**Hand-over note: glove for the pump-unit maker**

The customer makes tabletop air units for stroke rehabilitation and sells them to clinics and home patients. It wants a matching pneumatic rehabilitation glove for the left hand, 20,000 a year. Air pressure closes the paralysed hand and vacuum opens it.

**Hand.** 160 to 195 mm long, 80 to 95 mm across the palm, wrist about 60 x 42 mm. It is often clenched and cannot be pushed into a closed glove. A helper puts the glove on.

**Movement.** Total curl from straight is at least 160° for index, middle and ring fingers, 140° for the little finger and 90° for the thumb. No digit may be drawn more than 35° behind straight. A full stroke takes at most 6 s. Each digit lifts 0.1 kg at its tip, the hand 0.5 kg. The therapist must be able to take any digit out of the exercise at the glove, by hand.

**Pump unit (fixed).** One port, 110 kPa working, 150 kPa ceiling, −80 kPa vacuum, 5 L/min. The port is 7.5 mm, with a quarter-turn lock for two lugs, 10 mm across and 2 mm long, that start 1.7 mm inside its face. The unit stands about 0.8 m from the wrist, ends each stroke on time or pressure, and has no signal line.

**On the hand.** At most 200 g without the supply hose. Nothing on the back of the wrist may stand more than 35 mm off the skin.

**Use.** Indoors, with sweat and weekly hand washing. The cloth must come away from the air parts for washing. We need 100,000 strokes, and worn working parts must be replaceable without sewing.

**Cost.** €25 ex works, without the pump unit.

**Our means.** A sewing room, presses and cutters, plastics and rubber moulding, blow moulding, ultrasonic welding, a toolroom with mills and lathes, and printing for samples. Regular suppliers cover sheet metal, castings, extrusions, springs, fasteners, tube and textiles.

---

**What one finger asks for**

The worst case is a long finger held out level with 0.1 kg at its tip. The middle of the fingertip lies about 100 mm from the knuckle flexure, so the load asks 0.98 N x 0.100 m = 0.10 N m. The finger and its actuator, taken as 50 g at 50 mm, add 0.02 N m. The knuckle therefore needs 0.12 N m at 110 kPa. Vacuum must also open the hand, so the drive has to pull as well as push.

**Bellows along the back, not cylinders**

Five small air cylinders, each pulling a closed loop of cord, would work both ways. With a lever of 18 mm and 210° of travel, a long finger's needs a 66 mm stroke. Extended, that is over 132 mm before end caps, and the middle finger's root is only 106 mm from the cuff's edge. A plain inflated tube is short enough but flattens under vacuum and opens nothing.

A bellows on the back of each digit lengthens under pressure and closes under vacuum. Crests are 18 mm and lands 10 mm. With a 0.5 mm wall the effective diameter is 13.5 mm, or 143 mm². At 110 kPa that gives 15.7 N. I allow 4 N for narrowing folds and stretching cloth, which leaves 11.7 N. A 14 mm crest would leave 7.4 N, and 7.4 x 14.5 mm = 0.11 N m at the knuckle is too little.

**Where the finger hinges**

Rigid links would have to line up with the joints of hands that differ by 35 mm in length. Cloth does not. Something must still stop the cloth from lengthening, or the bellows only stretches the glove.

If the crown of the cloth did this, the lever would be the 10.2 mm from cloth to bellows axis: 11.7 x 10.2 = 0.12 N m, with no margin. So the backing arches over the digit, and a 1 mm polyester cord runs in its hem, 7.9 mm under a finger's crown and level with the joints. The lever becomes 18.1 mm and the torque 0.21 N m. Over the knuckle the cord rises to 4.3 mm, which gives 14.5 mm and 0.17 N m. At 150 kPa the two sides of the cord share 21.5 N, about 11 N each, against a strength of 250 N.

The backing is 1.5 mm foam with a facing that stretches along the digit and is firm across it. A knit pocket and a band hold the digit underneath.

**Stopping the vacuum at a safe angle**

Each holder on the bellows stands in a TPU pad with two rails. Neighbouring rails butt at 5° behind straight. Six flexures make 30° on a long finger, five make 25° on the little finger and four make 20° on the thumb. At −80 kPa the air pulls at most 11.4 N, so the rails at the knuckle carry up to 11.4 x 14.5 / 6.7 = 25 N, and the others up to about 20 N, less what the shut folds push back. Each pad but the first is sewn with its socket pushed home on the nose before it, so the sewing sets no gap.

The first section of each bellows lies on the back of the hand. One base pad holds both its ends, so it cannot ruck the cloth.

**Five valves on a 60 mm wrist**

A quarter-turn valve for each digit lets the therapist hold that digit still. Mounted on top of the wrist box, a valve 19.6 mm high would bring the stack to 37 mm, over the limit. So four valves leave the box's front edge with their axes 11 mm above the cloth.

Their handles are 25 mm long but their pitch is only 18.5 mm, since a wider row would overhang the wrist further than the 68 mm box already does. Each valve leans 12°, which offsets neighbouring handles by 18.5 x sin 12° = 3.85 mm. Handles 2.6 mm thick then pass with 1.25 mm between them. A fifth valve in the row would widen it to 74 mm between centres, so the thumb's valve hangs in its own tube near the thumb.

Mass settles the valve material. A body holds about 1 cm³: 1.4 g in acetal, 8.5 g in brass. Five brass bodies would add 35 g and take an estimated 170 g past 200 g. Each acetal plug turns in an NBR liner.

**Seals and air lines**

The price aim rules out separate bellows sections: 32 of them would have 64 ends to seal. Each digit gets one seamless moulding with a blind end. Its only seal is the neck, a 1.4 mm wall squeezed into a 1.25 mm gap between nipple and base block. All other holders just clip over lands.

Silicone tube of 4 x 6.5 mm pushes over 5.6 mm barbs without clamps. An ABS distributor feeds five outlets from one inlet. About a metre of hose ends in an acetal plug with an O-ring and quarter-turn lugs. No tube bends tighter than three diameters.

**Getting a clenched hand in**

The wrap is one die-cut blank of loop-faced fabric, open at the palm. Its two flaps overlap by 30 mm on a hook patch. Three straps draw it shut: round the wrist, across the palm, and between thumb and index finger. The digits' sleeves do not open: a long finger must be pushed through its band and 50 mm into its pocket.

**Making 20,000 a year**

- The bellows are injection-blow moulded with their folds open at 20 mm a section, close to the length of most sections in the fist. The air then does not fight the wall when the hand is closed. Fingers, little finger and thumb need three moulds.
- One PP collar serves all 27 places, 540,000 a year, and is drawn straight along its bore. Base blocks, nipples, tip caps and the box cover are injection-moulded ABS. The box base is PP, the pads are TPU and the valves acetal, all moulded too.
- Cloth pieces are die-cut. The backings are then set to their arch, and the pockets are shaped on a heated form.
- Cord, binding, tube, screws and O-ring are bought.

Bellows, backing and cord appear in the parts list as short lengths that follow the flexures, though each is a single piece on its digit.

**Assembly and washing**

The cloth side is sewn first: patches, straps, box base, backings, cords, pads and sleeves. The fingers' air side is built on the bench with its valves and leak-tested open and shut. It is laid into the box base and snapped into the pads. The cover slides in under the handles and takes two screws, driven from inside the open cuff. The thumb's side and the hose follow. For washing, the actuators unsnap and the two screws come out. A worn bellows is changed the same way, together with its base block and nipple, since the nipple's barb does not pull back out.

**Check against the brief**

- Curl: 180° for the long fingers and 160° for the little finger, met on paper: the sections that bend are then near their moulded 20 mm, or shorter. The thumb reaches 100° alone, but it meets the curled index finger at roughly 45% of its range, so 90° is missed in a full fist. The buyer is asked whether 90° with the fingers held open by their valves is enough; if not, the thumb's root has to move, and where to is still to be worked out.
- Behind straight: 30° where the rails butt; how far they give under vacuum is to be tested. The limit of 35° leaves 0.8° a flexure, 0.10 to 0.15 mm at the rails; if they give more, they must butt nearer to straight.
- 0.1 kg a digit, 0.5 kg in all: met by calculation for closing, 0.17 N m against 0.12 at the worst knuckle. Only 0.05 N m is left for a stiff hand. Opening a clenched hand is to be tested.
- Stroke of 6 s: to be tested. The fist holds about 110 cm³, or 230 cm³ of free air at 110 kPa. That is 2.8 s at full pump flow, and flow falls as pressure rises.
- Taking a digit out: met. A shut valve traps air, so it holds the digit and does not free it. The thumb's valve must be steadied while it is turned.
- Pump port and reach: met, with a 7.3 mm spigot for the 7.5 mm port, lugs 10 mm across and 2 mm long that start 1.7 mm in, and about 1 m of hose for 0.8 m. Strength at the 150 kPa ceiling is to be tested.
- Mass: estimated 170 g, to be weighed.
- Height at the wrist: with the handles shut, about 28 mm off the skin on the flat of the back and 31 mm at the little finger's valve, met. The thumb's valve hangs at the side.
- Hand sizes: to be tested at both ends. There is one finger length for all, yet middle fingers differ by about 15 mm, nearly a flexure's pitch; if the small hand curls badly, a second length is needed.
- Fitting a clenched hand: missed at the digits, whose sleeves are closed. They must open underneath.
- Washing: the cloth comes away, but the two screws cut their thread in the ABS cover, and weekly undoing wears it out, so this is missed. The cover needs metal threads, with machine screws. An M2 insert asks for a boss about 6 mm wide instead of 4.6, which would strike the distributor as the cover slides in, where only 0.5 mm is free. Where the screws go instead is still to be worked out. Against sweat they must be stainless; the parts list names no such grade yet.
- Replacement without sewing: met for the air parts, missed for single cords, pads and hook tape, which are sewn in. The whole cloth side, box base included, is therefore sold as a spare that takes over the old air parts; its price is still to be worked out.
- 100,000 strokes: to be tested. Fold life is the main unknown.
- €25: not costed; parts and sewing time must be priced before release. Seamless bellows, one common collar and clamp-free joints serve it.

Two more weak spots. The first section's push bends the base pad, which relies on the hand and wrap for support. At 150 kPa that is about 0.2 N m, or some 30 MPa in rails 2.4 mm high, far too much for TPU alone, so a stiffer pad has to be designed before release. And the parts list files the blown lengths under LDPE with a TPV grade of 87 Shore A beside it; purchasing must follow the grade.

Not yet in the model that follows:

- Metal threads in the cover, and stainless screws in a new place: they hold up release, as they change the moulds of the cover and the box base, and the driver holes in the wrap.
- The thumb's reach in a fist: holds up release until the buyer accepts it or the thumb's root has moved.
- Sleeves that open, and a stiffer base pad: both hold up release.

design.py (build123d, millimetres) builds the pieces and their assembly, and ends with product, the parts list, where each made piece names the folder of its shop programs. Its other words: bodies: what moves as one, the first standing still; joins: how the copies of a body hold; joints: a tree, each at 0 in the pose drawn; flexible: thin and springy; stops: copies that meet at the end of a range; springs: their two ends; cables: drawn only; order: each copy with the way it comes from, and how far; show: about six seconds of the product at work; stands: false if it is held, hung or bolted down; mounted: what a wall, door or bench holds; tube: a soft hose that may be pinched shut; slings: cloth or cord fast to two bodies; yearly: how many are made in a year; spec: the ratings, loads, sizes and flows of such a product; drives: what moves each axis; tools: tool points with their payload. Part 1 of 2:

FILE: design.py
"""Pneumatic hand rehabilitation glove, left hand, open: five bellows actuators on a fabric glove, five hand valves and a wrist box."""

import math
from collections import defaultdict, namedtuple

from build123d import *


# ---------------------------------------------------------------- sizes
# The hand's frame: origin on the back of the cuff, X toward the fingers, Y toward the little finger, Z out of the back.
HAND = Pos(-20, -33, 130) * Rot(0, 9, 0) * Rot(-10, 0, 0) * Plane((0, 0, 0), (0, 0, 1), (0, -1, 0)).location
CLOTH, BACKING, KNIT, TAPE = 2, 1.5, 1, 1  # thickness of wrap and straps, of the digits' stretch backing, of their knit sleeves, and of hook tape and binding
DRAFT, PIN_DRAFT = 0.75, 0.6
LEAD_IN, INSIDE_R, PLAY = 0.4, 0.6, 0.2  # play: between two mouldings

# Actuator. A station's frame: origin on the cloth, X along the digit, Z away from it.
AXIS_H, BENT_BACK = 10.2, 5  # degrees that each section is bent back in the open hand
FOLDS, LAND_D, MITRE = 4, 10, 2
BLOWN_WALL = 0.5  # the mean: it runs from 0.6 at the roots to 0.4 at the crests
Fold = namedtuple("Fold", "crest_d crest_r root_r")
SHUT, MOULDED = Fold(18, 0.6, 0.2), Fold(17.6, 0.9, 0.4)  # the folds in the open hand, and as they leave the mould
SECTION, LONG_SECTION, SHORT_SECTION = 9.5, 12, 7  # lengths of the folds between two holders in the open hand
FREE_SECTION = 20  # the length of each of them as moulded, and nearly so in the fist
NECK_D, NECK_WALL, LIP_D, LIP_T, END_BEAD_D, END_R = 9, 1.4, 10.1, 0.9, 11.8, (0.8, 1.8)  # the bellows' two ends
FERRULE_D, LIP_TIP_D, LIP_CONE_L = 9.5, 9.2, 0.8  # the base block's bore round the neck, and the cone that leads the lip through it
SEAT_PLAY, SEAT_FLARE, THROAT_W, GRIP = 0.1, 3, 8.8, 0.03  # a holder's seat on a land; grip: on the radius of a stretched tube
COLLAR_L, COLLAR_W, COLLAR_H, COLLAR_BEVEL = 7.5, 14.4, 17.2, 1.2
CAP_L, CAP_W, CAP_H, CAP_R, CAP_WALL = 9, 15, 17.6, 4.5, 1.5
WINDOW_L, WINDOW_H, RECESS_L, RECESS_DEEP = 3.5, 12, 5.6, 0.6  # in the sides of the tip cap
BLOCK_L, BLOCK_W, BLOCK_H, BLOCK_R, BLOCK_WALL, BLOCK_END = 16, 16, 17.4, 1, 1.6, 2.5
BLOCK_RIBS, BLOCK_RIB_PITCH, BLOCK_RIB, BLOCK_RIB_Z = 7, 1.8, (0.8, 4, 0.2), 12  # rib: wide, high, proud
BEAD, BEAD_H = 0.5, 0.8  # the holders' snap feet
PAD_FLOOR, PAD_H, PAD_RIM, PAD_END, PAD_PLAY, PAD_R = 1, 2.8, 1.9, 1.4, 0.05, 1.2
FLANGE_W, FLANGE_T, FOLD_ROOM = 15.5, 0.8, 11
RAIL_W, RAIL_H, RAIL_GAP, BUTT_R = 2.6, 2.4, 0.04, 14  # the stops under the folds, and the radius of their noses and sockets
STAY_D, STAY_BITE, STAY_TAIL = 1, 0.1, (12, 5)  # the cord in each digit's hem; its tail under the base pad: long, half wide

# Air fittings: barbs for tube of 4 mm bore.
TUBE_D, TUBE_BORE, TUBE_SWELL = 6.5, 4, 7.7
BARB_D, BARB_CREST, BARB_TIP, BARB_NECK, BARB_L, AIR_D = 4.8, 5.6, 3.8, 5.5, 8, 2.5
CUFF_L = BARB_L + 0.5  # the length of tube that a barb keeps straight
NIPPLE_D, NIPPLE_T = 10, 1.4
SPIGOT_D, SPIGOT_BARB_D, SPIGOT_L = 7, 7.6, 8  # in the bellows' neck
VALVE_D, VALVE_Z, VALVE_LUG, VALVE_ARM, VALVE_TURN = 10.5, (-6.8, 6.2), 2, 5.8, 90
VALVE_ROLL = 12  # the box holds the finger valves at this lean, so that shut handles lie over each other like tiles
SHANK_D, SHANK_FLATS, SHANK_L, SHANK_PLAY = 7.5, 5, 8.8, 0.05  # a finger valve's keyed shank in the box's wall
SEAT_D, SEAT_FLOOR, LINER_D, LINER_BORE, LINER_Z, LINER_HOLE, LINER_KEY = 7.6, 1.2, 7.7, 4.9, (-3, 4), 3, (1.6, 0.5, 2)  # key: wide, deep, high
DETENT_R, DETENT_H, DETENT_Z = 0.6, 0.35, 2.6  # ribs on the stem, and their notches in the liner
STEM_D, STEM_PLAY, STEM_LEAD, PILOT_Z = 5.2, 0.3, 1, 5.5
TAIL_D, TAIL_BARB, TAIL_L, TAIL_W, SLOT_W = 3.8, 0.45, 1.2, 2.6, 2
HANDLE_L, HANDLE_W, HANDLE_Z, HUB_D, HUB_HOLE, HUB_FLOOR, STOP_ARC = 25, 4.6, (10.2, 12.8), 10, 5, 2.6, 30
PLUG_D, PLUG_GRIP, PLUG_WING, PLUG_COLLAR, PLUG_SPIGOT_D, PLUG_SPIGOT = 8, 16, (16, 2.4), (11, 2), 7.3, 13
BAYONET_GAP, BAYONET_L, BAYONET_D = 1.7, 2, 10
RING_BORE, RING_CORD, GROOVE_W, RING_STRETCH = 5, 1.5, 2.1, 0.1

# Wrist box, in a frame of its own: origin under the middle of the box, level with the underside of its sole.
BOX = Pos(13, 9.5, 0)
BOX_L, BOX_W, BOX_H, BOX_WALL, BOX_REAR_R, BOX_FRONT_R, BOX_EDGE = 34, 68, 17.5, 1.6, 11, 3, 1.2
SOLE, SOLE_H, SOLE_X, SOLE_R, PANEL_T, SOLE_STITCH = (18, 51), 2.7, 5, 4, 0.8, (10, 25)
TAB_W, TAB_H = 2.4, 1.5
PORT_H, PORT_PITCH, VALVE_X = 11, 18.5, 23
FRONT_PORTS = [(k - 1.5) * PORT_PITCH for k in range(4)]  # index to little finger
REAR_PORTS = [-PORT_PITCH, PORT_PITCH]  # thumb, supply
VALVE_SEATS = [Pos(VALVE_X, y, PORT_H) * Rot(VALVE_ROLL, 0, 0) for y in FRONT_PORTS]
LINK_L = 18
CHAMBER_L, CHAMBER_W, CHAMBER_H, CHAMBER_WALL, CHAMBER_R, LID_SPIGOT = 7, 61, 6.6, 1.2, 2.5, 0.9
WELD_RIDGE = (0.5, 0.1, 0.35)  # wide at its foot and at its tip, high
CHAMBER_X = VALVE_X - SHANK_L - LINK_L - CHAMBER_L / 2
SCREW_D, SCREW_L, SCREW_HEAD, SCREW_POINT = 2.2, 9.5, (4.2, 1.8), (1.8, 0.4)
SCREW_SEAT, BOSS_Z, PILOT_D, BOSS_D, BOSS_FLOOR, RIB, DRIVER_HOLE = 6.2, 8.8, 1.75, 4.6, 1.2, 1, 5
SCREWS = [(6, -PORT_PITCH), (6, PORT_PITCH)]
COVER_LIFT, COVER_SLIDE = 2.6, 7  # the cover's way in under the valves' handles


def folded_off(face, offset, fan, angle):
    """The face that falls away from this one by angle, along a line at offset that fans out toward the fingers."""
    side = math.copysign(1, offset)
    return face * Pos(0, offset, 0) * Rot(0, 0, side * fan) * Rot(-side * angle, 0, 0)


def palm_side(depth):
    return Pos(0, 0, -depth) * Rot(180, 0, 0)


def on_roll(face, fold, radius, turn):
    """A strap's outer face where it is hooked on the rounded fold, turn degrees round it."""
    offset, fan, angle = fold
    side = math.copysign(1, offset)
    centre = folded_off(face, offset, fan, 0) * Pos(0, -side * radius * math.tan(math.radians(angle / 2)), -radius)
    return centre * Rot(-side * turn, 0, 0) * Pos(0, 0, radius + LAYER - HOOK_BITE)


# The wrap's outer faces, and the radii between them. Three fingers lie on its flat back, and the little finger on the slope to the hand's edge,
# which widens from the cuff to the knuckles.
LITTLE_LEAN = 25
THUMB_FOLD, LITTLE_FOLD, EDGE_FOLD = (-26, 12, 72), (31.5, 2, LITTLE_LEAN), (5.2, 10, 90 - LITTLE_LEAN)
THUMB_ROLL, EDGE_ROLL, PALM_ROLL = 18, 6, 17
BACK = Location()
THUMB_FACE = folded_off(BACK, *THUMB_FOLD)
LITTLE_FACE = folded_off(BACK, *LITTLE_FOLD)
EDGE_FACE = folded_off(LITTLE_FACE, *EDGE_FOLD)
WRIST_DEPTH = 43
LAYER = CLOTH + TAPE  # a flap or strap on its hook patch
FLAP_DEPTH = WRIST_DEPTH + LAYER
CUFF_X, BINDING_W, HOOK, HOOK_BITE = 5, 3.5, (13, 13), 0.3

# root: the first collar's station; curl: degrees in all from straight; splay: how far the base block is turned toward its valve.
Digit = namedtuple("Digit", "root sections curl size splay")
# The backing arches over its digit: its width, its length past the last station, and the depth of its hem, which lies level with the digit's joints;
# the slope of its sides and the radius of its shoulders; how far its crown leans outward, and how far its middle lies beside the pads;
# the depth of the sleeves under it, and the flexures that the pocket spans.
Size = namedtuple("Size", "width nose hem skirt shoulder lean offset depth pocket")
SIZES = {
    "Finger": Size(25, 11, 7.5, 12, 4, 0, 0, 17.5, 2),
    "Little": Size(22, 11, 9.5, 3, 3, LITTLE_LEAN, 1, 17.5, 2),
    "Thumb": Size(27, 14, 7, 16, 4.5, 0, 0, 19, 1),
}
FINGER = [LONG_SECTION] * 2 + [SECTION] * 5
DIGITS = {
    "index": Digit(BACK * Pos(107, -23.8), FINGER, 180, "Finger", -BENT_BACK),
    "middle": Digit(BACK * Pos(111, 2) * Rot(0, 0, 6.5), FINGER, 180, "Finger", -BENT_BACK),
    "ring": Digit(BACK * Pos(102, 26.2) * Rot(0, 0, 9), FINGER, 180, "Finger", 0),
    "little": Digit(LITTLE_FACE * Pos(107.5, 13.8) * Rot(0, 0, 17.5), [SHORT_SECTION] * 6, 160, "Little", -BENT_BACK),
    "thumb": Digit(THUMB_FACE * Pos(95, -25.5) * Rot(0, 0, -14.5), [SECTION] * 5, 100, "Thumb", BENT_BACK),
}
MODEL = {"Finger": DIGITS["middle"], "Little": DIGITS["little"], "Thumb": DIGITS["thumb"]}
NOSE_FLAT, ROOT_SPREAD, ROOT_LAP, ROOT_STAY = 4, 3.5, 10, (9, 4.3)  # the root stay: half wide at the wrap's edge, deep over the knuckle
POCKET_LAP, POCKET_TAPER, HEM_LAP, BAND_LAP, BAND_LEAN = 7, (9, 5), 2.5, 2, 5
JOIN_LAP, STAY_LAP = 0.35, {"Finger": 0.4, "Little": 0.9, "Thumb": 0.4}  # by which the listed lengths of one backing and of one stay run into each other
SEAM_D, EDGING_D, STITCH_D, STITCH_IN, STITCH_PITCH = 2.2, 2.8, 0.4, 2.6, 3
BLOCK_AT, CAP_AT = Pos((COLLAR_L - BLOCK_L) / 2, 0, 0), Pos((CAP_L - COLLAR_L) / 2, 0, 0)  # from their stations


def stations(digit):
    """The frames under the middles of the bellows' lands: in the base block, the collars and the tip cap."""
    behind = Pos(-(COLLAR_L + digit.sections[0]) / 2, 0, 0)
    frames = [digit.root * behind * Rot(0, 0, digit.splay) * behind, digit.root]
    for section in digit.sections[1:]:
        half = (COLLAR_L + section) / 2
        frames.append(frames[-1] * Pos(half, 0, AXIS_H) * Rot(0, -BENT_BACK, 0) * Pos(half, 0, -AXIS_H))
    return frames


def span(digit, k):
    """The length of cloth from station k - 1 to station k."""
    frames = stations(digit)
    return (frames[k].position - frames[k - 1].position).length


def chord(digit, k):
    """The frame of that cloth: at station k - 1, pointing to station k."""
    return stations(digit)[k - 1] * Rot(0, -BENT_BACK / 2, 0)


def level(digit, frame):
    """A frame on a digit's crown, rolled upright: the little finger's actuator leans on its finger, which curls beside the others."""
    return frame * Rot(SIZES[digit.size].lean, 0, 0)


def stay_depth(size):
    """From the crown to the cords in the hem, about which the digit bends."""
    return SIZES[size].hem + STAY_D / 2 - STAY_BITE


def half_length(section, bend):
    """From the middle of a section's folds to the middle of the next land."""
    return (COLLAR_L + section) / 2 * math.cos(math.radians(bend / 2))


def section_frame(digit, k):
    """The frame of the folds before station k, with Z to the inside of their bend. The first section bends sideways."""
    roll, bend = (math.copysign(90, digit.splay), abs(digit.splay)) if k == 1 else (0, BENT_BACK)
    return stations(digit)[k - 1] * Pos(0, 0, AXIS_H) * Rot(roll, 0, 0) * Rot(0, -bend / 2, 0) * Pos(half_length(digit.sections[k - 1], bend), 0, 0)


# ---------------------------------------------------------------- actuators
# A digit's bellows is ONE seamless injection-blow moulding of elastomer, from its neck to its blind end; the nipple is its only seal, and the holders seal nothing.
# It is moulded with its folds open (MOULDED, FREE_SECTION), so that the vented glove lies curled, and is drawn as the vacuum shuts it.
# It is listed in lengths that meet inside the holders, so that each length can follow its own flexure
def fold_outline(section, half, fold, inside):
    """Half the section of four folds between two lands, in x and radius: the outside or the inside. Roots and crests are round."""
    pitch, land, rim = section / FOLDS, LAND_D / 2 - inside * BLOWN_WALL, fold.crest_d / 2 - inside * BLOWN_WALL
    low, high = LAND_D / 2 + fold.root_r, fold.crest_d / 2 - fold.crest_r
    root, crest = low - land, rim - high
    lean = math.atan2(pitch / 2, high - low) - math.asin((root + crest) / math.hypot(pitch / 2, high - low))
    foot, foot_r = pitch / 2 - root * math.cos(lean), low - root * math.sin(lean)
    top, top_r = crest * math.cos(lean), high + crest * math.sin(lean)
    with BuildLine() as line:
        Polyline((section / 2, land), (half, land), (half, 0), (-half, 0), (-half, land), (-section / 2, land))
        RadiusArc((-section / 2, land), ((pitch - section) / 2 - foot, foot_r), -root)
        for k in range(FOLDS):
            x = (k + 0.5) * pitch - section / 2
            Line((x - foot, foot_r), (x - top, top_r))
            ThreePointArc((x - top, top_r), (x, rim), (x + top, top_r))
            Line((x + top, top_r), (x + foot, foot_r))
            if k < FOLDS - 1:
                ThreePointArc((x + foot, foot_r), (x + pitch / 2, land), (x + pitch - foot, foot_r))
        RadiusArc((x + foot, foot_r), (section / 2, land), -root)
    return line.line


def folds_body(section, half, fold=SHUT, inside=False):
    outline = fold_outline(section, half, fold, inside)
    with BuildPart() as body:
        with BuildSketch():
            make_face(outline.edges())
        revolve(axis=Axis.X)
    return body.part


def bellows(section, bend=BENT_BACK):
    """The length from the middle of one land to the middle of the next; where it lies bent in the open hand, its ends are mitred."""
    half = half_length(section, bend)
    outside, inside = folds_body(section, half + 1), folds_body(section, half + 1, inside=True)
    with BuildPart() as part:
        add(outside)
        add(inside, mode=Mode.SUBTRACT)
        for side in (1, -1):
            split(bisect_by=Plane(Pos(side * half, 0, 0) * Rot(0, -side * (90 + min(MITRE, bend / 2)), 0)))
    return part.part


def make_bellows():
    return bellows(SECTION)


def make_long_bellows():
    return bellows(LONG_SECTION)


def make_short_bellows():
    return bellows(SHORT_SECTION)


def make_ring_root_bellows():
    return bellows(LONG_SECTION, 0)


def turned(points, at=(0, 0, 0)):
    """A round body about X from points (x, radius)."""
    with BuildPart() as body:
        with BuildSketch(Plane(at)):
            Polygon((points[0][0], 0), *points, (points[-1][0], 0), align=None)
        revolve(axis=Axis(at, (1, 0, 0)))
    return body.part


NECK_SEAT, NECK_WAIST = COLLAR_L / 2 - BLOCK_L, -3  # from the first land: the base block's rear face, and where the neck begins to widen


def neck_body():
    """From its conical lip, which snaps out behind the base block and holds the neck while the nipple goes in, to the middle of the first land."""
    mouth, lip, neck, land = NECK_SEAT - LIP_T, LIP_D / 2, NECK_D / 2, LAND_D / 2
    return turned([(mouth, LIP_TIP_D / 2), (mouth + LIP_CONE_L, lip), (NECK_SEAT, lip), (NECK_SEAT, neck), (NECK_WAIST, neck), (NECK_WAIST / 3, land), (0, land)])


def neck_bore():
    mouth, bore = NECK_SEAT - LIP_T, NECK_D / 2 - NECK_WALL
    return turned([(mouth, bore + LEAD_IN), (NECK_SEAT, bore), (NECK_WAIST, bore), (0, LAND_D / 2 - BLOWN_WALL - PLAY)])


def make_bellows_neck():
    """Injected round a core at the start of the shot, so that its bore and lip are to size.
    It is drawn free: the nipple is 0.8 mm larger, stretches it out to the base block's bore and squeezes its wall there by 11 %."""
    outside, inside = neck_body(), neck_bore()
    with BuildPart() as part:
        add(outside)
        add(inside, mode=Mode.SUBTRACT)
    return part.part


def end_body(inset=0.0):
    """From the middle of the last land to the tip cap's front wall; its rounded bead lies in the cap's window."""
    front, land, bead = CAP_L - COLLAR_L / 2 - CAP_WALL - PLAY / 2, LAND_D / 2 - inset, END_BEAD_D / 2 - inset
    step = front - WINDOW_L + LEAD_IN + inset
    with BuildPart() as body:
        with BuildSketch() as section:
            Polygon((0, 0), (0, land), (step, land), (step, bead), (front - inset, bead), (front - inset, 0), align=None)
            rear, nose = section.vertices().group_by(Axis.Y)[-1].sort_by(Axis.X)
            fillet(nose, END_R[1] - inset)
            fillet(section.vertices().sort_by_distance(rear.center())[0], END_R[0] - inset)
        revolve(axis=Axis.X)
    return body.part


def make_bellows_end():
    """The blind end, pinched shut in the mould."""
    outside, inside = end_body(), end_body(BLOWN_WALL)
    with BuildPart() as part:
        add(outside)
        add(inside, mode=Mode.SUBTRACT)
    return part.part


def foot(width):
    """The outer side of a holder's right foot, in y and z: a lead-in, and the bead that snaps under its pad's lip."""
    y = width / 2
    return [(y, PAD_FLOOR), (y + BEAD, PAD_FLOOR + BEAD_H / 2), (y + BEAD, PAD_FLOOR + BEAD_H), (y, PAD_FLOOR + BEAD_H)]


def holder_outline(width, height, shoulder, bevel=False):
    """A holder seen along the digit, with shoulders that are bevelled or round."""
    half = [*foot(width), (width / 2, height)]
    with BuildSketch(Plane.YZ) as outline:
        Polygon(*half, *[(-a, b) for a, b in reversed(half)], align=None)
        (chamfer if bevel else fillet)(outline.vertices().group_by(Axis.Y)[-1], shoulder)
    return outline.sketch


def throat():
    """The way in to a holder's seat from below: it narrows from the land's width, so that the holder snaps over the land."""
    half = [(LAND_D / 2 + LEAD_IN, 0), (THROAT_W / 2, AXIS_H - THROAT_W / 2), (THROAT_W / 2, AXIS_H)]
    with BuildSketch(Plane.YZ) as outline:
        Polygon(*half, *[(-a, b) for a, b in reversed(half)], align=None)
    return outline.sketch


def land_seat(middle, start, end):
    """A holder's bore round the land whose middle lies at x; it flares both ways, so that the bellows can bend."""
    radius = lambda x: (LAND_D + SEAT_PLAY) / 2 + abs(x - middle) * math.tan(math.radians(SEAT_FLARE))
    return turned([(x, radius(x)) for x in sorted({start, min(max(middle, start), end), end})], (0, 0, AXIS_H))


def make_collar():
    """A clip, open below, that snaps over a land and then into its pad; it lets go when its legs are pinched."""
    outline, way_in = holder_outline(COLLAR_W, COLLAR_H, COLLAR_BEVEL, bevel=True), throat()
    seat = land_seat(0, -COLLAR_L / 2, COLLAR_L / 2)
    with BuildPart() as part:
        extrude(outline, COLLAR_L / 2, both=True, taper=DRAFT)
        extrude(way_in, COLLAR_L / 2, both=True, taper=-DRAFT, mode=Mode.SUBTRACT)
        add(seat, mode=Mode.SUBTRACT)
    return part.part


def cap_window(side):
    """One half of the window through the tip cap, with the recess round it."""
    front = CAP_L / 2 - CAP_WALL
    with BuildPart() as window:
        for length, deep in ((RECESS_L, RECESS_DEEP), (WINDOW_L, CAP_W / 2)):
            with BuildSketch(Plane((front - length / 2, side * CAP_W / 2, AXIS_H), (1, 0, 0), (0, -side, 0))):
                Rectangle(length, WINDOW_H)
            extrude(amount=deep, taper=DRAFT)
    return window.part


def cap_slot():
    """The way up into the window for the bellows' end bead."""
    with BuildPart() as slot:
        with BuildSketch(Plane.XY.offset(PAD_FLOOR)):
            with Locations((CAP_L / 2 - CAP_WALL - WINDOW_L / 2, 0)):
                Rectangle(WINDOW_L, WINDOW_H)
        extrude(amount=AXIS_H - WINDOW_H / 2 + LEAD_IN - PAD_FLOOR, taper=DRAFT)
    return slot.part


def make_tip_cap():
    """It snaps over the last land like a collar. Its front wall takes the bellows' thrust, and its clip holds the end bead against the vacuum."""
    outline, way_in = holder_outline(CAP_W, CAP_H, CAP_R), throat()
    seat, rooms = land_seat((COLLAR_L - CAP_L) / 2, -CAP_L / 2, 0), [cap_window(1), cap_window(-1), cap_slot()]
    with BuildPart() as part:
        extrude(outline, CAP_L / 2, both=True, taper=DRAFT)
        extrude(way_in, CAP_L / 2, dir=(-1, 0, 0), taper=-DRAFT, mode=Mode.SUBTRACT)
        add([seat, *rooms], mode=Mode.SUBTRACT)
    return part.part


def block_room():
    """The hollow of the base block, open toward its pad."""
    with BuildPart() as room:
        with BuildSketch(Plane.XY.offset(PAD_FLOOR)):
            RectangleRounded(BLOCK_L - 2 * BLOCK_END, BLOCK_W - 2 * BLOCK_WALL, INSIDE_R)
        extrude(amount=BLOCK_H - BLOCK_WALL - PAD_FLOOR, taper=DRAFT)
    return room.part


def make_base_block():
    """Its front wall rings the first land, and its rear wall backs the neck against the nipple. Grip ribs on both sides."""
    rear, r, beads = -BLOCK_L / 2, FERRULE_D / 2, PAD_FLOOR + BEAD_H
    neck_seat = turned([(rear, r), (0, r)], (0, 0, AXIS_H))
    seat, room = land_seat((BLOCK_L - COLLAR_L) / 2, 0, -rear), block_room()
    side = BLOCK_W / 2 - (BLOCK_RIB_Z - beads) * math.tan(math.radians(DRAFT))
    with BuildPart() as part:
        with BuildSketch(Plane.YZ):
            Polygon(*foot(BLOCK_W), *[(-a, b) for a, b in reversed(foot(BLOCK_W))], align=None)
        extrude(amount=BLOCK_L / 2, both=True)
        with BuildSketch(Plane.XY.offset(beads)):
            Rectangle(BLOCK_L, BLOCK_W)
        extrude(amount=BLOCK_H - beads, taper=DRAFT)
        fillet(part.edges().group_by(Axis.Z)[-1], BLOCK_R)
        for way in (1, -1):
            with BuildSketch(Plane((0, way * (side - PLAY), BLOCK_RIB_Z), (1, 0, 0), (0, way, 0))):
                with GridLocations(BLOCK_RIB_PITCH, 1, BLOCK_RIBS, 1):
                    Rectangle(*BLOCK_RIB[:2])
            extrude(amount=PLAY + BLOCK_RIB[2], taper=20)
        add([room, seat, neck_seat], mode=Mode.SUBTRACT)
    return part.part


def barb(x=0.0):
    """The outline of a hose barb whose root lies at x."""
    return [(x, BARB_D / 2), (x + BARB_NECK, BARB_D / 2), (x + BARB_NECK, BARB_CREST / 2), (x + BARB_L, BARB_TIP / 2)]


def passage(mouth, end):
    """An air passage along X that narrows from its mouth."""
    return turned([(mouth, AIR_D / 2), (end, AIR_D / 2 - abs(mouth - end) * math.tan(math.radians(PIN_DRAFT)))])


def make_nipple():
    """Origin on the base block's rear face; the barb points along X. Its spigot squeezes the bellows' neck in the block's wall, as in a hose ferrule,
    and its flange presses the neck's lip. Past the wall its own barb stretches the neck by a fifth, seals again, and cannot come back through."""
    root, past = LIP_T + NIPPLE_T, -BLOCK_END - NECK_WALL
    r, crest, flange = SPIGOT_D / 2, SPIGOT_BARB_D / 2, NIPPLE_D / 2
    body = turned([(-SPIGOT_L, NECK_D / 2 - NECK_WALL - LEAD_IN), (past - LEAD_IN, crest), (past, crest), (past, r), (LIP_T, r), (LIP_T, flange), (root, flange), *barb(root)])
    bore = passage(-SPIGOT_L, root + BARB_L)
    with BuildPart() as part:
        add(body)
        fillet(part.edges().filter_by(GeomType.CIRCLE).group_by(SortBy.RADIUS)[-1], LEAD_IN)
        add(bore, mode=Mode.SUBTRACT)
    return part.part


def shoe(length, width, open_to):
    """The seat of one holder, with lips for its feet; its ends are open toward the folds."""
    long, wide = length + 2 * PAD_END, width + 2 * PAD_RIM
    with BuildPart() as body:
        with BuildSketch():
            RectangleRounded(long, wide, PAD_R)
        extrude(amount=PAD_H)
        fillet(body.edges().group_by(Axis.Z)[-1], PAD_R / 2)
        with Locations(*[(way * long / 2, 0, PAD_FLOOR + PAD_H / 2) for way in open_to]):
            Box(long, FOLD_ROOM, PAD_H, mode=Mode.SUBTRACT)
    return body.part


def shoe_room(length, width):
    y, lip = width / 2 + PAD_PLAY, PAD_FLOOR + BEAD_H + PAD_PLAY
    half = [(y + BEAD, PAD_FLOOR), (y + BEAD, lip), (y, lip), (y, PAD_H - LEAD_IN), (y + LEAD_IN, PAD_H)]
    with BuildPart() as room:
        with BuildSketch(Plane.YZ):
            Polygon(*half, *[(-a, b) for a, b in reversed(half)], align=None)
        extrude(amount=length / 2 + PAD_PLAY, both=True)
    return room.part


def rails(start, end, socket=False, nose=False):
    """A flange under the folds, with a rail along each edge. A round nose ends it ahead and a socket behind; both pass start and end at the rails."""
    bulge = lambda y: math.sqrt(BUTT_R ** 2 - y ** 2) - math.sqrt(BUTT_R ** 2 - (FLANGE_W - RAIL_W) ** 2 / 4)
    across = lambda x, curved: [(x + curved * bulge(y), y) for y in (-FLANGE_W / 2, 0, FLANGE_W / 2)]
    rear, front = across(start, socket), across(end, nose)
    with BuildPart() as body:
        with BuildSketch():
            with BuildLine():
                for points, curved in ((rear, socket), (front, nose)):
                    ThreePointArc(*points) if curved else Line(points[0], points[2])
                Line(rear[0], front[0])
                Line(rear[2], front[2])
            make_face()
        extrude(amount=RAIL_H, dir=(0, 0, 1))
        with Locations(((start + end) / 2, 0, FLANGE_T + RAIL_H / 2)):
            Box(end - start + BUTT_R, FLANGE_W - 2 * RAIL_W, RAIL_H, mode=Mode.SUBTRACT)
    return body.part


def rail_reach(section):
    """From a station to the middle of the next flexure, at the height of the rails."""
    return (COLLAR_L + section - RAIL_GAP) / 2 + (AXIS_H - RAIL_H) * math.tan(math.radians(BENT_BACK / 2))


def pad(shoes, flanges):
    """Of 64 Shore D, and sewn only through the floor under its holder, so that the backing can stretch under its flanges. shoes: (place, length, width, open ends).
    Each pad is sewn with its socket pushed home on the nose of the one before, which locates it lengthwise and sideways. In the open hand the rails butt so again,
    and vacuum cannot bend a digit further back: they take 16 N, 10 mm above the cords."""
    solids = [at * shoe(*sizes) for at, *sizes in shoes] + flanges
    rooms = [at * shoe_room(length, width) for at, length, width, _ in shoes]
    with BuildPart() as part:
        add(solids)
        add(rooms, mode=Mode.SUBTRACT)
    return part.part


COLLAR_SHOE = (Location(), COLLAR_L, COLLAR_W, (-1, 1))


def collar_pad(section):
    return pad([COLLAR_SHOE], [rails(-rail_reach(section), rail_reach(section), socket=True, nose=True)])


def tip_pad(section):
    return pad([(CAP_AT, CAP_L, CAP_W, (-1,))], [rails(-rail_reach(section), 0, socket=True)])


def base_pad(digit):
    """One moulding holds the base block and the first collar, so that the folds between them can neither ruck nor kink the wrap. Origin at the first collar."""
    base, half = digit.root.inverse() * stations(digit)[0], (COLLAR_L + digit.sections[0]) / 2
    reach = 2 * rail_reach(digit.sections[1]) - rail_reach(digit.sections[2])
    return pad([(base * BLOCK_AT, BLOCK_L, BLOCK_W, (1,)), COLLAR_SHOE], [base * rails(0, half + LEAD_IN * 2), rails(-half, reach, nose=True)])


def make_pad():
    return collar_pad(SECTION)


def make_short_pad():
    return collar_pad(SHORT_SECTION)


def make_tip_pad():
    return tip_pad(SECTION)


def make_short_tip_pad():
    return tip_pad(SHORT_SECTION)


def make_base_pad():
    return base_pad(DIGITS["middle"])


def make_ring_base_pad():
    return base_pad(DIGITS["ring"])


def make_little_base_pad():
    return base_pad(DIGITS["little"])


def make_thumb_base_pad():
    return base_pad(DIGITS["thumb"])


# ---------------------------------------------------------------- valves
def liner_seat():
    """The valve's bore: a shoulder under the liner, a keyway on each side of it, and a floor that the plug's tail snaps through."""
    bottom, top, shoulder = VALVE_Z[0], VALVE_Z[1] + VALVE_LUG, LINER_Z[0]
    floor, hole, stem = bottom + SEAT_FLOOR, (TAIL_D + STEM_PLAY) / 2, (STEM_D + STEM_PLAY) / 2
    r = lambda z: SEAT_D / 2 + z * math.tan(math.radians(PIN_DRAFT))
    wide, deep, high = LINER_KEY
    with BuildPart() as seat:
        with BuildSketch(Plane.XZ):
            Polygon((0, bottom), (hole, bottom), (hole, floor), (stem - 0.05, floor + STEM_LEAD), (stem, shoulder), (r(shoulder), shoulder),
                    (r(top), top - LEAD_IN), (r(top) + LEAD_IN / 2, top), (0, top), align=None)
        revolve(axis=Axis.Z)
        with BuildSketch(Plane.XY.offset(-high / 2)):
            Rectangle(wide, SEAT_D + 2 * deep)
        extrude(amount=top + high / 2, taper=-PIN_DRAFT)
    return seat.part


def sector(start, end):
    """A slice of the plane between two angles."""
    return Face(Wire.make_polygon([(0, 0), *(Vector(VALVE_D, 0).rotate(Axis.Z, start + (end - start) * k / 3) for k in range(4))]))


def valve_body(rear):
    """Origin where plug and passage cross; rear: from there to the root of the inlet's barb. The two lugs on its rim stop the handle at open and at shut."""
    arms = [turned([(SEAT_D / 2, d / 2), (root, d / 2), *barb(root)]) for root, d in ((VALVE_ARM, TUBE_D), (rear, SHANK_D if rear > VALVE_ARM else TUBE_D))]
    seat, bores = liner_seat(), [passage(root + BARB_L, 0) for root in (VALVE_ARM, rear)]
    bottom, rim = VALVE_Z
    with BuildPart() as part:
        with BuildSketch() as barrel:
            Circle(VALVE_D / 2)
        extrude(amount=rim + VALVE_LUG, taper=DRAFT)
        extrude(barrel.sketch, bottom, taper=DRAFT)
        with BuildSketch(Plane.XY.offset(rim)):
            with PolarLocations(0, 2):
                add(sector(-STOP_ARC / 2, VALVE_TURN + STOP_ARC / 2))
        extrude(amount=VALVE_LUG, mode=Mode.SUBTRACT)
        for arm, bore, turn in zip(arms, bores, (0, 180)):
            with Locations(Rot(0, 0, turn)):
                add(arm)
                add(bore, mode=Mode.SUBTRACT)
        add(seat, mode=Mode.SUBTRACT)
    return part.part


def make_valve_body():
    """A finger's valve. The box's wall closes on two flats across its shank, which hold it against rolling, turning and pulling out."""
    body = valve_body(SHANK_L)
    with BuildPart() as part:
        add(body)
        with Locations(*[((BOX_L - BOX_WALL - PLAY / 2) / 2 - VALVE_X, 0, side * (SHANK_FLATS + SHANK_D) / 2) for side in (1, -1)]):
            Box(BOX_WALL + 3 * PLAY / 2, 2 * SHANK_D, SHANK_D, mode=Mode.SUBTRACT)
    return part.part


def make_thumb_valve_body():
    """It hangs in its tube like a stopcock, and is steadied between two fingers of the hand that turns it."""
    return valve_body(VALVE_ARM)


def detents():
    """Four rounded ribs on the stem, from above the seal up to the plug's pilot; the liner has the same four notches."""
    with BuildPart() as ribs:
        with BuildSketch(Plane.XY.offset(DETENT_Z)):
            with PolarLocations(STEM_D / 2 + DETENT_H - DETENT_R, 360 // VALVE_TURN):
                Circle(DETENT_R)
        extrude(amount=PILOT_Z - DETENT_Z)
    return ribs.part


def make_valve_liner():
    """Pressed down on the body's shoulder and squeezed a seventh by the greased stem, which lengthens it up to the plug's pilot. It seals both ports
    and both ends. Above the seal, the stem's ribs click into its notches at open and at shut, with about 50 N mm."""
    wide, deep, high = LINER_KEY
    low, top = LINER_Z
    notches = detents()
    with BuildPart() as part:
        with BuildSketch(Plane.XY.offset(low)):
            Circle(LINER_D / 2)
        extrude(amount=top - low)
        Box(wide, SEAT_D + 2 * deep, high)
        Cylinder(LINER_BORE / 2, 2 * top, mode=Mode.SUBTRACT)
        chamfer(part.edges().filter_by(GeomType.CIRCLE).group_by(SortBy.RADIUS)[0], LEAD_IN / 2)
        Cylinder(LINER_HOLE / 2, 2 * SEAT_D, rotation=(0, 90, 0), mode=Mode.SUBTRACT)
        add(notches, mode=Mode.SUBTRACT)
    return part.part


def hub_hollow():
    with BuildPart() as hollow:
        with BuildSketch(Plane.XY.offset(HANDLE_Z[1])):
            Circle(HUB_HOLE / 2)
        extrude(amount=HUB_FLOOR - HANDLE_Z[1], taper=7)
    return hollow.part


def make_valve_plug():
    """Open with the handle along X. Its tail passes the liner without touching it, and a cone leads the stem in.
    The tail's two prongs, slotted below the seal, snap under the body and pinch together to let it out."""
    seat, tail, seal = VALVE_Z[1] + VALVE_LUG + PLAY, VALVE_Z[0] - PLAY / 2, LINER_Z[0] - LEAD_IN
    r, thin, pilot, end = STEM_D / 2, TAIL_D / 2, (SEAT_D - PLAY) / 2, tail - TAIL_L
    low, top = HANDLE_Z
    ribs, hollow = detents(), hub_hollow()
    with BuildPart() as part:
        with BuildSketch(Plane.XZ):
            Polygon((0, end), (thin - PLAY, end), (thin + TAIL_BARB, tail - PLAY), (thin + TAIL_BARB, tail), (thin, tail), (thin, seal - 2 * STEM_LEAD), (r, seal),
                    (r, PILOT_Z), (pilot - LEAD_IN, PILOT_Z), (pilot, PILOT_Z + LEAD_IN), (pilot, seat), (HUB_D / 2 - 0.05, seat), (HUB_D / 2, low), (0, low), align=None)
        revolve(axis=Axis.Z)
        add(ribs)
        with BuildSketch(Plane.XY.offset(low)) as handle:
            SlotOverall(HANDLE_L, HANDLE_W)
            Circle(HUB_D / 2)
            fillet([v for v in handle.vertices() if 1 < abs(v.X) < HUB_D / 2], HANDLE_W)
        extrude(amount=top - low)
        draft([face for face in part.faces() if low < face.center().Z < top], Plane.XY.offset(low), 2 * DRAFT)
        fillet(part.edges().group_by(Axis.Z)[-1], LEAD_IN * 2)
        for turn in (0, 180):
            with BuildSketch(Plane.XY.offset(seat)):
                Circle(HUB_D / 2 - 0.05)
                add(sector(turn - STOP_ARC / 2, turn + STOP_ARC / 2), mode=Mode.INTERSECT)
            extrude(amount=-VALVE_LUG)
        add(hollow, mode=Mode.SUBTRACT)
        Cylinder(AIR_D / 2, 2 * STEM_D, rotation=(0, 90, 0), mode=Mode.SUBTRACT)
        with Locations((0, 0, seal)):
            Box(SLOT_W, 2 * STEM_D, -end, align=(Align.CENTER, Align.CENTER, Align.MAX), mode=Mode.SUBTRACT)
        with Locations(*[(0, side * (TAIL_W + STEM_D) / 2, tail) for side in (1, -1)]):
            Box(2 * STEM_D, STEM_D, TAIL_L, align=(Align.CENTER, Align.CENTER, Align.MAX), mode=Mode.SUBTRACT)
    return part.part


# ---------------------------------------------------------------- wrist box
def box_outline(inset):
    with BuildSketch() as outline:
        Rectangle(BOX_L - 2 * inset, BOX_W - 2 * inset)
        fillet(outline.vertices().group_by(Axis.X)[0], BOX_REAR_R - inset)
        fillet(outline.vertices().group_by(Axis.X)[-1], BOX_FRONT_R - inset)
    return Pos(0, 0, PORT_H) * outline.sketch


def box_shell(height):
    """A tray from the split line up (or down)."""
    way = math.copysign(1, height)
    outside, inside = box_outline(0), box_outline(BOX_WALL)
    floor = PORT_H + height - way * BOX_WALL
    with BuildPart() as shell:
        extrude(outside, abs(height), dir=(0, 0, way), taper=2 * DRAFT)
        fillet(shell.edges().group_by(Axis.Z)[-(way > 0)], BOX_EDGE)
        extrude(inside, abs(height) - BOX_WALL, dir=(0, 0, way), taper=2 * DRAFT, mode=Mode.SUBTRACT)
        fillet(shell.edges().filter_by_position(Axis.Z, floor - 0.01, floor + 0.01), INSIDE_R)
    return shell.part


def box_ports():
    """The openings, half in the base and half in the cover: leaning seats for the four valves' flats, and holes for the distributor's two rear bosses."""
    with BuildPart() as ports:
        for seat in VALVE_SEATS:
            with BuildSketch(Plane(seat * Pos(BOX_L / 2 - VALVE_X, 0, 0) * Plane.YZ.location)):
                Circle((SHANK_D + PLAY) / 2)
                Rectangle(2 * SHANK_D, SHANK_FLATS + SHANK_PLAY, mode=Mode.INTERSECT)
            extrude(amount=2 * BOX_WALL, both=True)
        with Locations(*[(-BOX_L / 2, y, PORT_H) for y in REAR_PORTS]):
            Cylinder((TUBE_D + PLAY) / 2, 4 * BOX_WALL, rotation=(0, 90, 0))
    return ports.part


def make_box_cover():
    shell, ports = box_shell(BOX_H - PORT_H), box_ports()
    with BuildPart() as part:
        add(shell)
        with BuildSketch(Plane.XY.offset(BOSS_Z)):
            with Locations(*SCREWS):
                Circle(BOSS_D / 2)
        extrude(amount=BOX_H - BOX_WALL - BOSS_Z, taper=-DRAFT)
        with Locations(*[(*at, BOSS_Z) for at in SCREWS]):
            Cylinder(PILOT_D / 2, BOX_H - BOSS_Z - BOSS_FLOOR, align=(Align.CENTER, Align.CENTER, Align.MIN), mode=Mode.SUBTRACT)
        add(ports, mode=Mode.SUBTRACT)
    return part.part


def make_box_base():
    """Its sole spans the whole flat back of the cuff, and is box-stitched to it through a thin floor before the box is filled.
    Ribs bed the distributor and stop it both ways, and four tabs locate the cover."""
    shell, ports = box_shell(SOLE_H - PORT_H), box_ports()
    floor, wall, well = SOLE_H + BOX_WALL, BOX_L / 2 - BOX_WALL, SCREW_HEAD[0] / 2 + 1.5
    inward = wall - PLAY - TAB_W / 2
    tabs = [(x, side * y) for x, y in ((inward, PORT_PITCH), (-inward, PORT_PITCH / 2)) for side in (1, -1)]
    fore, aft = (CHAMBER_X + side * (CHAMBER_L / 2 + PLAY) for side in (1, -1))
    ribs = [(inward - TAB_W / 2, wall + LEAD_IN, PORT_PITCH, floor, PORT_H), (-wall - LEAD_IN, aft, PORT_PITCH / 2, floor, PORT_H),  # from, to, y, foot, top
            (fore, SCREWS[0][0] - well + LEAD_IN, PORT_PITCH, PANEL_T, PORT_H), (aft, fore + LEAD_IN, PORT_PITCH, floor, PORT_H - CHAMBER_H / 2)]
    with BuildPart() as part:
        add(shell)
        for top, bottom, inset, mode in ((SOLE_H, 0, 0, Mode.ADD), (floor, PANEL_T, BOX_WALL, Mode.SUBTRACT)):
            with BuildSketch(Plane.XY.offset(top)):
                with Locations((SOLE_X, 0)):
                    RectangleRounded(SOLE[0] - 2 * inset, SOLE[1] - 2 * inset, SOLE_R - inset)
            extrude(amount=bottom - top, taper=2 * DRAFT, mode=mode)
        for start, end, y, bottom, top in ribs:
            with BuildSketch(Plane.XY.offset(top)):
                with Locations(*[((start + end) / 2, side * y) for side in (1, -1)]):
                    Rectangle(end - start, RIB)
            extrude(amount=bottom - top, taper=-DRAFT)
        with BuildSketch(Plane.XY.offset(PORT_H)):
            with Locations(*tabs):
                Rectangle(TAB_W, RIB)
        extrude(amount=TAB_H, taper=4 * DRAFT)
        with BuildSketch(Plane.XY.offset(BOSS_Z)):
            with Locations(*SCREWS):
                Circle(well)
        extrude(amount=PANEL_T - BOSS_Z, taper=-DRAFT)
        with BuildSketch(Plane.XY.offset(SCREW_SEAT)):
            with Locations(*SCREWS):
                Circle(SCREW_HEAD[0] / 2 + 0.25)
        extrude(amount=-SCREW_SEAT, taper=-DRAFT, mode=Mode.SUBTRACT)
        with Locations(*[(*at, SCREW_SEAT) for at in SCREWS]):
            Cylinder(SCREW_D / 2 + PLAY, SCREW_L, mode=Mode.SUBTRACT)
        add(ports, mode=Mode.SUBTRACT)
    return part.part


def make_distributor():
    """One chamber with an inlet and five outlets; origin in its middle."""
    wall, neck = CHAMBER_L / 4, BOX_L / 2 + CHAMBER_X
    front = turned([(wall, BARB_D / 2), *barb(CHAMBER_L / 2)[1:]]), passage(CHAMBER_L / 2 + BARB_L, 0)
    rear = turned([(wall, TUBE_D / 2), (neck, TUBE_D / 2), *barb(neck)]), passage(neck + BARB_L, 0)
    with BuildPart() as part:
        with BuildSketch():
            RectangleRounded(CHAMBER_L, CHAMBER_W, CHAMBER_R)
        extrude(amount=CHAMBER_H / 2, both=True, taper=DRAFT)
        for (spout, bore), places, turn in ((front, FRONT_PORTS, 0), (rear, REAR_PORTS, 180)):
            with Locations(*[Pos(0, y) * Rot(0, 0, turn) for y in places]):
                add(spout)
                add(bore, mode=Mode.SUBTRACT)
        with BuildSketch(Plane.XY.offset(CHAMBER_H / 2)):
            RectangleRounded(CHAMBER_L - 2 * CHAMBER_WALL, CHAMBER_W - 2 * CHAMBER_WALL, CHAMBER_R - CHAMBER_WALL)
        extrude(amount=CHAMBER_WALL - CHAMBER_H, taper=DRAFT, mode=Mode.SUBTRACT)
    return part.part


def make_distributor_lid():
    """Located by its spigot and welded on ultrasonically. Origin on its face; the ridge that melts into the chamber's rim runs all round."""
    inset, (wide, tip, high) = CHAMBER_WALL + PLAY / 2, WELD_RIDGE
    lean = math.degrees(math.atan((wide - tip) / 2 / high))
    with BuildPart() as part:
        for edge, taper, mode in (((CHAMBER_WALL - wide) / 2, lean, Mode.ADD), ((CHAMBER_WALL + wide) / 2, -lean, Mode.SUBTRACT)):
            with BuildSketch():
                RectangleRounded(CHAMBER_L - 2 * edge, CHAMBER_W - 2 * edge, CHAMBER_R - edge)
            extrude(amount=-high, taper=taper, mode=mode)
        with BuildSketch():
            RectangleRounded(CHAMBER_L, CHAMBER_W, CHAMBER_R)
        extrude(amount=CHAMBER_WALL, taper=DRAFT)
        with BuildSketch():
            RectangleRounded(CHAMBER_L - 2 * inset, CHAMBER_W - 2 * inset, CHAMBER_R - inset)
        extrude(amount=-LID_SPIGOT, taper=10)
    return part.part


def make_screw():
    """Pan-head screw for plastics."""
    with BuildPart() as part:
        Cylinder(SCREW_HEAD[0] / 2, SCREW_HEAD[1], align=(Align.CENTER, Align.CENTER, Align.MIN))
        chamfer(part.edges().group_by(Axis.Z)[-1], 0.7)
        Cylinder(SCREW_D / 2, SCREW_L - SCREW_POINT[0], align=(Align.CENTER, Align.CENTER, Align.MAX))
        with Locations((0, 0, -SCREW_L)):
            Cone(SCREW_POINT[1] / 2, SCREW_D / 2, SCREW_POINT[0], align=(Align.CENTER, Align.CENTER, Align.MIN))
    return part.part


# ---------------------------------------------------------------- tubes and hose plug
PLUG_END = -PLUG_GRIP - PLUG_SPIGOT
RING_X = PLUG_END + 4


def make_hose_plug():
    """Pushes into the pump unit's 7.5 mm port, seals on an O-ring 5 x 1.5 and locks with a quarter turn on two lugs; the barb points along X."""
    end, r, groove, wide = PLUG_END, PLUG_SPIGOT_D / 2, (RING_BORE + RING_STRETCH) / 2, GROOVE_W / 2
    collar, grip = PLUG_COLLAR[0] / 2, PLUG_COLLAR[1] - PLUG_GRIP
    body = turned([(end, r - 2 * LEAD_IN), (end + 2 * LEAD_IN, r), (RING_X - wide, r), (RING_X - wide, groove), (RING_X + wide, groove), (RING_X + wide, r),
                   (-PLUG_GRIP, r), (-PLUG_GRIP, collar), (grip, collar), (grip, PLUG_D / 2), (0, PLUG_D / 2), *barb()])
    bores = [passage(mouth, (end + BARB_L) / 2) for mouth in (end, BARB_L)]
    with BuildPart() as part:
        add(body)
        with BuildSketch():
            with Locations((1 - PLUG_GRIP / 2, 0)):
                RectangleRounded(PLUG_GRIP - 4, PLUG_WING[0], 3)
            with Locations((-PLUG_GRIP - BAYONET_GAP - BAYONET_L / 2, 0)):
                RectangleRounded(BAYONET_L, BAYONET_D, LEAD_IN)
        extrude(amount=PLUG_WING[1] / 2, both=True, taper=2 * DRAFT)
        add(bores, mode=Mode.SUBTRACT)
    return part.part


def make_plug_ring():
    with BuildPart() as part:
        Torus((RING_BORE + RING_CORD) / 2, RING_CORD / 2)
    return part.part


def tube_end():
    """The end of a tube as it sits, stretched by a fifth over a barb's stem and by two fifths over its crest."""
    stem, crest = BARB_D / 2 - GRIP, BARB_CREST / 2 - GRIP
    bore, rim = TUBE_BORE / 2 - GRIP, TUBE_D / 2 + GRIP
    leaves = BARB_NECK + (BARB_L - BARB_NECK) * (BARB_CREST - TUBE_BORE) / (BARB_CREST - BARB_TIP)
    outer, swell = math.sqrt(TUBE_D ** 2 + BARB_D ** 2 - TUBE_BORE ** 2) / 2, BARB_NECK - 2.5
    with BuildPart() as end:
        with BuildSketch():
            with BuildLine():
                Polyline((swell, outer), (0, outer), (0, stem), (BARB_NECK, stem), (BARB_NECK, crest), (leaves, bore), (CUFF_L, bore), (CUFF_L, rim))
                Spline((swell, outer), (BARB_NECK + 0.3, TUBE_SWELL / 2), (CUFF_L, rim), tangents=[(1, 0), (1, -0.1)])
            make_face()
        revolve(axis=Axis.X)
    return end.part


def two_arcs(start, leave, end, arrive):
    """A smooth way of two arcs between two points with their directions."""
    if (end - start).cross(leave).length < 0.001:
        return [Edge.make_line(start, end)]
    reach = (end - start).length / 4
    for _ in range(30):
        reach = (reach + ((end - arrive * reach) - (start + leave * reach)).length / 2) / 2
    first = Edge.make_tangent_arc(start, leave, (start + end + (leave - arrive) * reach) / 2)
    return [first, Edge.make_tangent_arc(first @ 1, first % 1, end)]

def tube(start, end, through=()):
    """Soft tube from one barb's root to another's, as it lies: through points with their directions. No bend is tighter than three diameters."""
    cuff = tube_end()
    a, b = (Plane(root * Pos(CUFF_L - 0.1, 0, 0)) for root in (start, end))
    knots = [(a.origin, a.x_dir), *[(Vector(at), Vector(heading).normalized()) for at, heading in through], (b.origin, -b.x_dir)]
    with BuildPart() as part:
        with Locations(start, end):
            add(cuff)
        if len(part.solids()) > 1:
            with BuildSketch(Plane(a.origin, a.y_dir, a.x_dir)):
                Circle(TUBE_D / 2)
                Circle(TUBE_BORE / 2, mode=Mode.SUBTRACT)
            sweep(path=Wire([arc for here, there in zip(knots, knots[1:]) for arc in two_arcs(*here, *there)]))
    return part.part


ABOUT = Rot(0, 0, 180)
NIPPLES = {name: stations(digit)[0] * BLOCK_AT * Pos(-BLOCK_L / 2, 0, AXIS_H) * ABOUT for name, digit in DIGITS.items()}
NIPPLE_ROOT = Pos(LIP_T + NIPPLE_T, 0, 0)
THUMB_TUBE_HALF, THUMB_TUBE_BEND = 12, 20
VALVES = {name: BOX * seat for name, seat in zip(DIGITS, VALVE_SEATS)}
VALVES["thumb"] = NIPPLES["thumb"] * NIPPLE_ROOT * Pos(THUMB_TUBE_HALF, 0, 0) * Rot(0, -THUMB_TUBE_BEND, 0) * Pos(THUMB_TUBE_HALF + VALVE_ARM, 0, 0) * ABOUT * Rot(20, 0, 0)
THUMB_PORT, SUPPLY_PORT = (BOX * Pos(-BOX_L / 2, y, PORT_H) * ABOUT for y in REAR_PORTS)
THUMB_LOOP = [((-34, -30, 9), (0, -1, 0)), ((-10, -54.5, 1), (1, -0.25, -0.1))]
COIL, COIL_R, COIL_PITCH, COIL_QUARTERS = HAND.inverse() * Pos(-30, 10, TUBE_D / 2), 63, 7.5, 9


def on_coil(quarters):
    """The hose's frame after so many quarter turns of the coil, with X along it."""
    return COIL * Rot(0, 0, -90 * quarters) * Pos(COIL_PITCH * quarters / 4 - COIL_R, 0, 0) * Rot(0, 0, 90)


HOSE_WAY = [((-44, 34.5, 8), (-1, 0.45, -0.15))] + [(at.origin, at.x_dir) for at in (Plane(on_coil(k)) for k in range(COIL_QUARTERS + 1))]
PLUG = on_coil(COIL_QUARTERS) * Pos(30, -52, (PLUG_COLLAR[0] - TUBE_D) / 2) * Rot(0, 0, 60)


def branch_tube(name):
    return tube(VALVES[name] * Pos(VALVE_ARM, 0, 0), NIPPLES[name] * NIPPLE_ROOT)


def make_index_tube():
    return branch_tube("index")


def make_middle_tube():
    return branch_tube("middle")


def make_ring_tube():
    return branch_tube("ring")


def make_little_tube():
    return branch_tube("little")


def make_thumb_tube():
    return branch_tube("thumb")


def make_link_tube():
    return tube(Location(), Pos(LINK_L, 0, 0) * ABOUT)


def make_thumb_loop():
    return tube(THUMB_PORT, VALVES["thumb"] * ABOUT * Pos(VALVE_ARM, 0, 0), THUMB_LOOP)


def make_hose():
    return tube(SUPPLY_PORT, PLUG, HOSE_WAY)


# ---------------------------------------------------------------- cloth
# A panel is die-cut flat and lies round the hand: faces, with a roll (outer radius, from, to, measured along "across") between each two.
# rims: for a face, its own corners (x, y, radius) on the "from" edge and on the "to" edge, both in the order in which the faces run.
# holes: (x, y, diameter) in the face that lies at the panel's origin.
Panel = namedtuple("Panel", "faces rolls rims across thickness holes", defaults=((1, 0, 0), CLOTH, ()))
Roll = namedtuple("Roll", "ends radius angle axis")


def rolls_of(panel):
    planes, across, rolls = [Plane(face) for face in panel.faces], Vector(panel.across), []
    for a, b, (radius, *limits) in zip(planes, planes[1:], panel.rolls):
        line = a.offset(-radius).intersect(b.offset(-radius))
        ends = [line.position + line.direction * ((limit - line.position.dot(across)) / line.direction.dot(across)) for limit in limits]
        rolls.append(Roll(ends, radius, a.z_dir.get_angle(b.z_dir), Axis(ends[0], a.z_dir.cross(b.z_dir))))
    return rolls


def face_edges(panel, k):
    """The corners (x, y, radius) along the two edges of a face, from the roll before it to the roll after it."""
    plane, rolls = Plane(panel.faces[k]), rolls_of(panel)
    foot = lambda near, side: [(*list(plane.to_local_coords(roll.ends[side]))[:2], 0) for roll in near]
    return [foot(rolls[max(k - 1, 0):k], side) + list(panel.rims.get(k, ((), ()))[side]) + foot(rolls[k:k + 1], side) for side in (0, 1)]


def rounded(corners):
    """A face from corners (x, y, radius)."""
    face = Face(Wire.make_polygon([corner[:2] for corner in corners]))
    for x, y, radius in corners:
        if radius:
            face = face.fillet_2d(radius, [face.vertices().sort_by_distance((x, y, 0))[0]])
    return face if face.normal_at().Z > 0 else -face


def cloth(panel):
    rolls = rolls_of(panel)
    with BuildPart() as part:
        for k, face in enumerate(panel.faces):
            low, high = face_edges(panel, k)
            with BuildSketch(face):
                add(rounded(low + high[::-1]))
            extrude(amount=-panel.thickness)
            for roll in rolls[k:k + 1]:
                way = roll.ends[1] - roll.ends[0]
                with BuildSketch(Plane(roll.ends[0], way, way.cross(Plane(face).z_dir))):
                    with Locations((0, roll.radius)):
                        Rectangle(way.length, panel.thickness, align=(Align.MIN, Align.MAX))
                revolve(axis=roll.axis, revolution_arc=roll.angle)
        for x, y, d in panel.holes:
            with Locations((x, y)):
                Cylinder(d / 2, 3 * panel.thickness, mode=Mode.SUBTRACT)
    return part.part


def root_corner(name, face, y, radius=0, x=0):
    """A point beside a digit's first station, on one of the wrap's faces."""
    point = (face.inverse() * DIGITS[name].root * Pos(x, y, 0)).position
    return point.X, point.Y, radius


def lifted(face, height):
    return face * Pos(0, 0, height)


WRAP_FACES = [palm_side(FLAP_DEPTH), EDGE_FACE, LITTLE_FACE, BACK, THUMB_FACE, palm_side(WRIST_DEPTH)]
WRAP_ROLLS = [(radius, CUFF_X, end) for radius, end in ((PALM_ROLL, 66), (EDGE_ROLL, 103), (EDGE_ROLL, 100.5), (THUMB_ROLL, 103), (PALM_ROLL, 50))]
LAPS = {"little": (5, -10.5), "ring": (6, -11), "middle": (12.5, -12.5), "index": (12.5, -7), "thumb": (10, -13)}  # the wrap's edge across each digit's root
LITTLE_KNUCKLE = [*(root_corner("little", LITTLE_FACE, y) for y in LAPS["little"]), root_corner("little", LITTLE_FACE, -8.5, x=-8)]
KNUCKLES = [root_corner(name, BACK, y) for name in ("ring", "middle", "index") for y in LAPS[name]]
THUMB_KNUCKLE = [root_corner("thumb", THUMB_FACE, LAPS["thumb"][side], radius, x) for side, radius, x in ((0, 0, 0), (1, 3, 0), (1, 20, -28))]
WRAP = Panel(WRAP_FACES, WRAP_ROLLS, {
    0: ([(CUFF_X, 8, 14)], [(62, 8, 22)]),  # the flaps overlap on the heel of the hand
    1: ([], [(95, 19, 12)]),  # the side wall hugs the hand's edge up to the little finger's knuckle
    2: ([], LITTLE_KNUCKLE),
    3: ([], KNUCKLES),
    4: ([], THUMB_KNUCKLE),
    5: ([(CUFF_X, -22, 10)], [(54, -22, 16)]),
}, holes=[(BOX.position.X + x, BOX.position.Y + y, DRIVER_HOLE) for x, y in SCREWS])  # the box's screws are driven from inside the opened cuff
# The binding is folded over the cuff's edge; only its outer fold is drawn
BINDING = Panel([lifted(face, TAPE) for face in WRAP_FACES], [(r + TAPE, low, low + BINDING_W) for r, low, _ in WRAP_ROLLS],
                {k: ([(CUFF_X, y, 0)], [(CUFF_X + BINDING_W, y, 0)]) for k, y in ((0, -7), (5, 6))}, thickness=TAPE)

# The web strap is sewn to the outer flap, passes between thumb and index finger and hooks on the back of the hand.
WEB_FACE, WEB_HOOK = on_roll(BACK, THUMB_FOLD, THUMB_ROLL, 36), Pos(72, -2)
ON_FLAP = palm_side(FLAP_DEPTH + CLOTH)
WEB_TOP = Pos(129, -42, 0) * Rot(0, 0, -14) * Rot(0, 90, 0)
WEB_SLOPE = ON_FLAP * Pos(68, 0, 0) * Rot(0, 17, 0)
WEB_STRAP = Panel([WEB_FACE, WEB_TOP, WEB_SLOPE, ON_FLAP], [(7, -55, -38), (7, -42, -26), (20, -2, 16)], {
    0: ([(59, -13, 5), (97, -15, 60)], [(62.5, 6, 4), (94, 8, 60)]),
    3: ([(46, -10, 3)], [(47, -26, 3)]),
}, across=(0, 1, 0))

# The wrist strap is sewn to the outer flap, draws it shut and hooks on the thumb's side of the cuff.
WRIST_FACE, WRIST_HOOK = on_roll(BACK, THUMB_FOLD, THUMB_ROLL, 58), Pos(18, -3.5)
WRIST_SIDE = Pos(0, -40, 0) * Rot(0, 0, -4) * Rot(90, 0, 0)
WRIST_STRAP = Panel([WRIST_FACE, WRIST_SIDE, ON_FLAP], [(12, 9, 29), (16, 9, 29)], {
    0: ([(7.5, 3.5, 5)], [(27.5, 3.5, 5)]),
    2: ([(9, -14, 3)], [(29, -14, 3)]),
})

# The palm strap is sewn to the back of the hand, under the valves. It passes round the hand's edge, over the outer flap and across the opening,
# and hooks on the inner flap, where its tab lies free to be peeled and drawn tight
PALM_ROOT, PALM_STITCH, PALM_TURN = lifted(BACK, CLOTH) * Pos(39.5, 23.5), (11, 9), 9
THENAR = rolls_of(WRAP)[-1].axis
PALM_FACE = Pos(THENAR.position) * Location((0, 0, 0), THENAR.direction, -PALM_TURN) * Pos(-THENAR.position) * palm_side(WRIST_DEPTH + LAYER - HOOK_BITE)
PALM_HOOK, PALM_X = Pos(37.5, 24.5), (30, 45)
PALM_STRAP = Panel([PALM_FACE, ON_FLAP, *(lifted(face, CLOTH) for face in WRAP_FACES[1:4])],
                   [(radius + CLOTH, *PALM_X) for radius in (PALM_ROLL, PALM_ROLL, EDGE_ROLL, EDGE_ROLL)], {
    0: ([(PALM_X[0], 36, 5)], [(PALM_X[1], 36, 5)]),
    4: ([(32, 16.5, 3)], [(52, 22, 3), (48, 16.5, 3)]),
})
FLAP_HOOK, FLAP_HOOK_SIZE = (30, -6), (34, 18)


def make_hand_wrap():
    return cloth(WRAP)


def make_cuff_binding():
    return cloth(BINDING)


def make_web_strap():
    return cloth(WEB_STRAP)


def make_wrist_strap():
    return cloth(WRIST_STRAP)


def make_palm_strap():
    return cloth(PALM_STRAP)
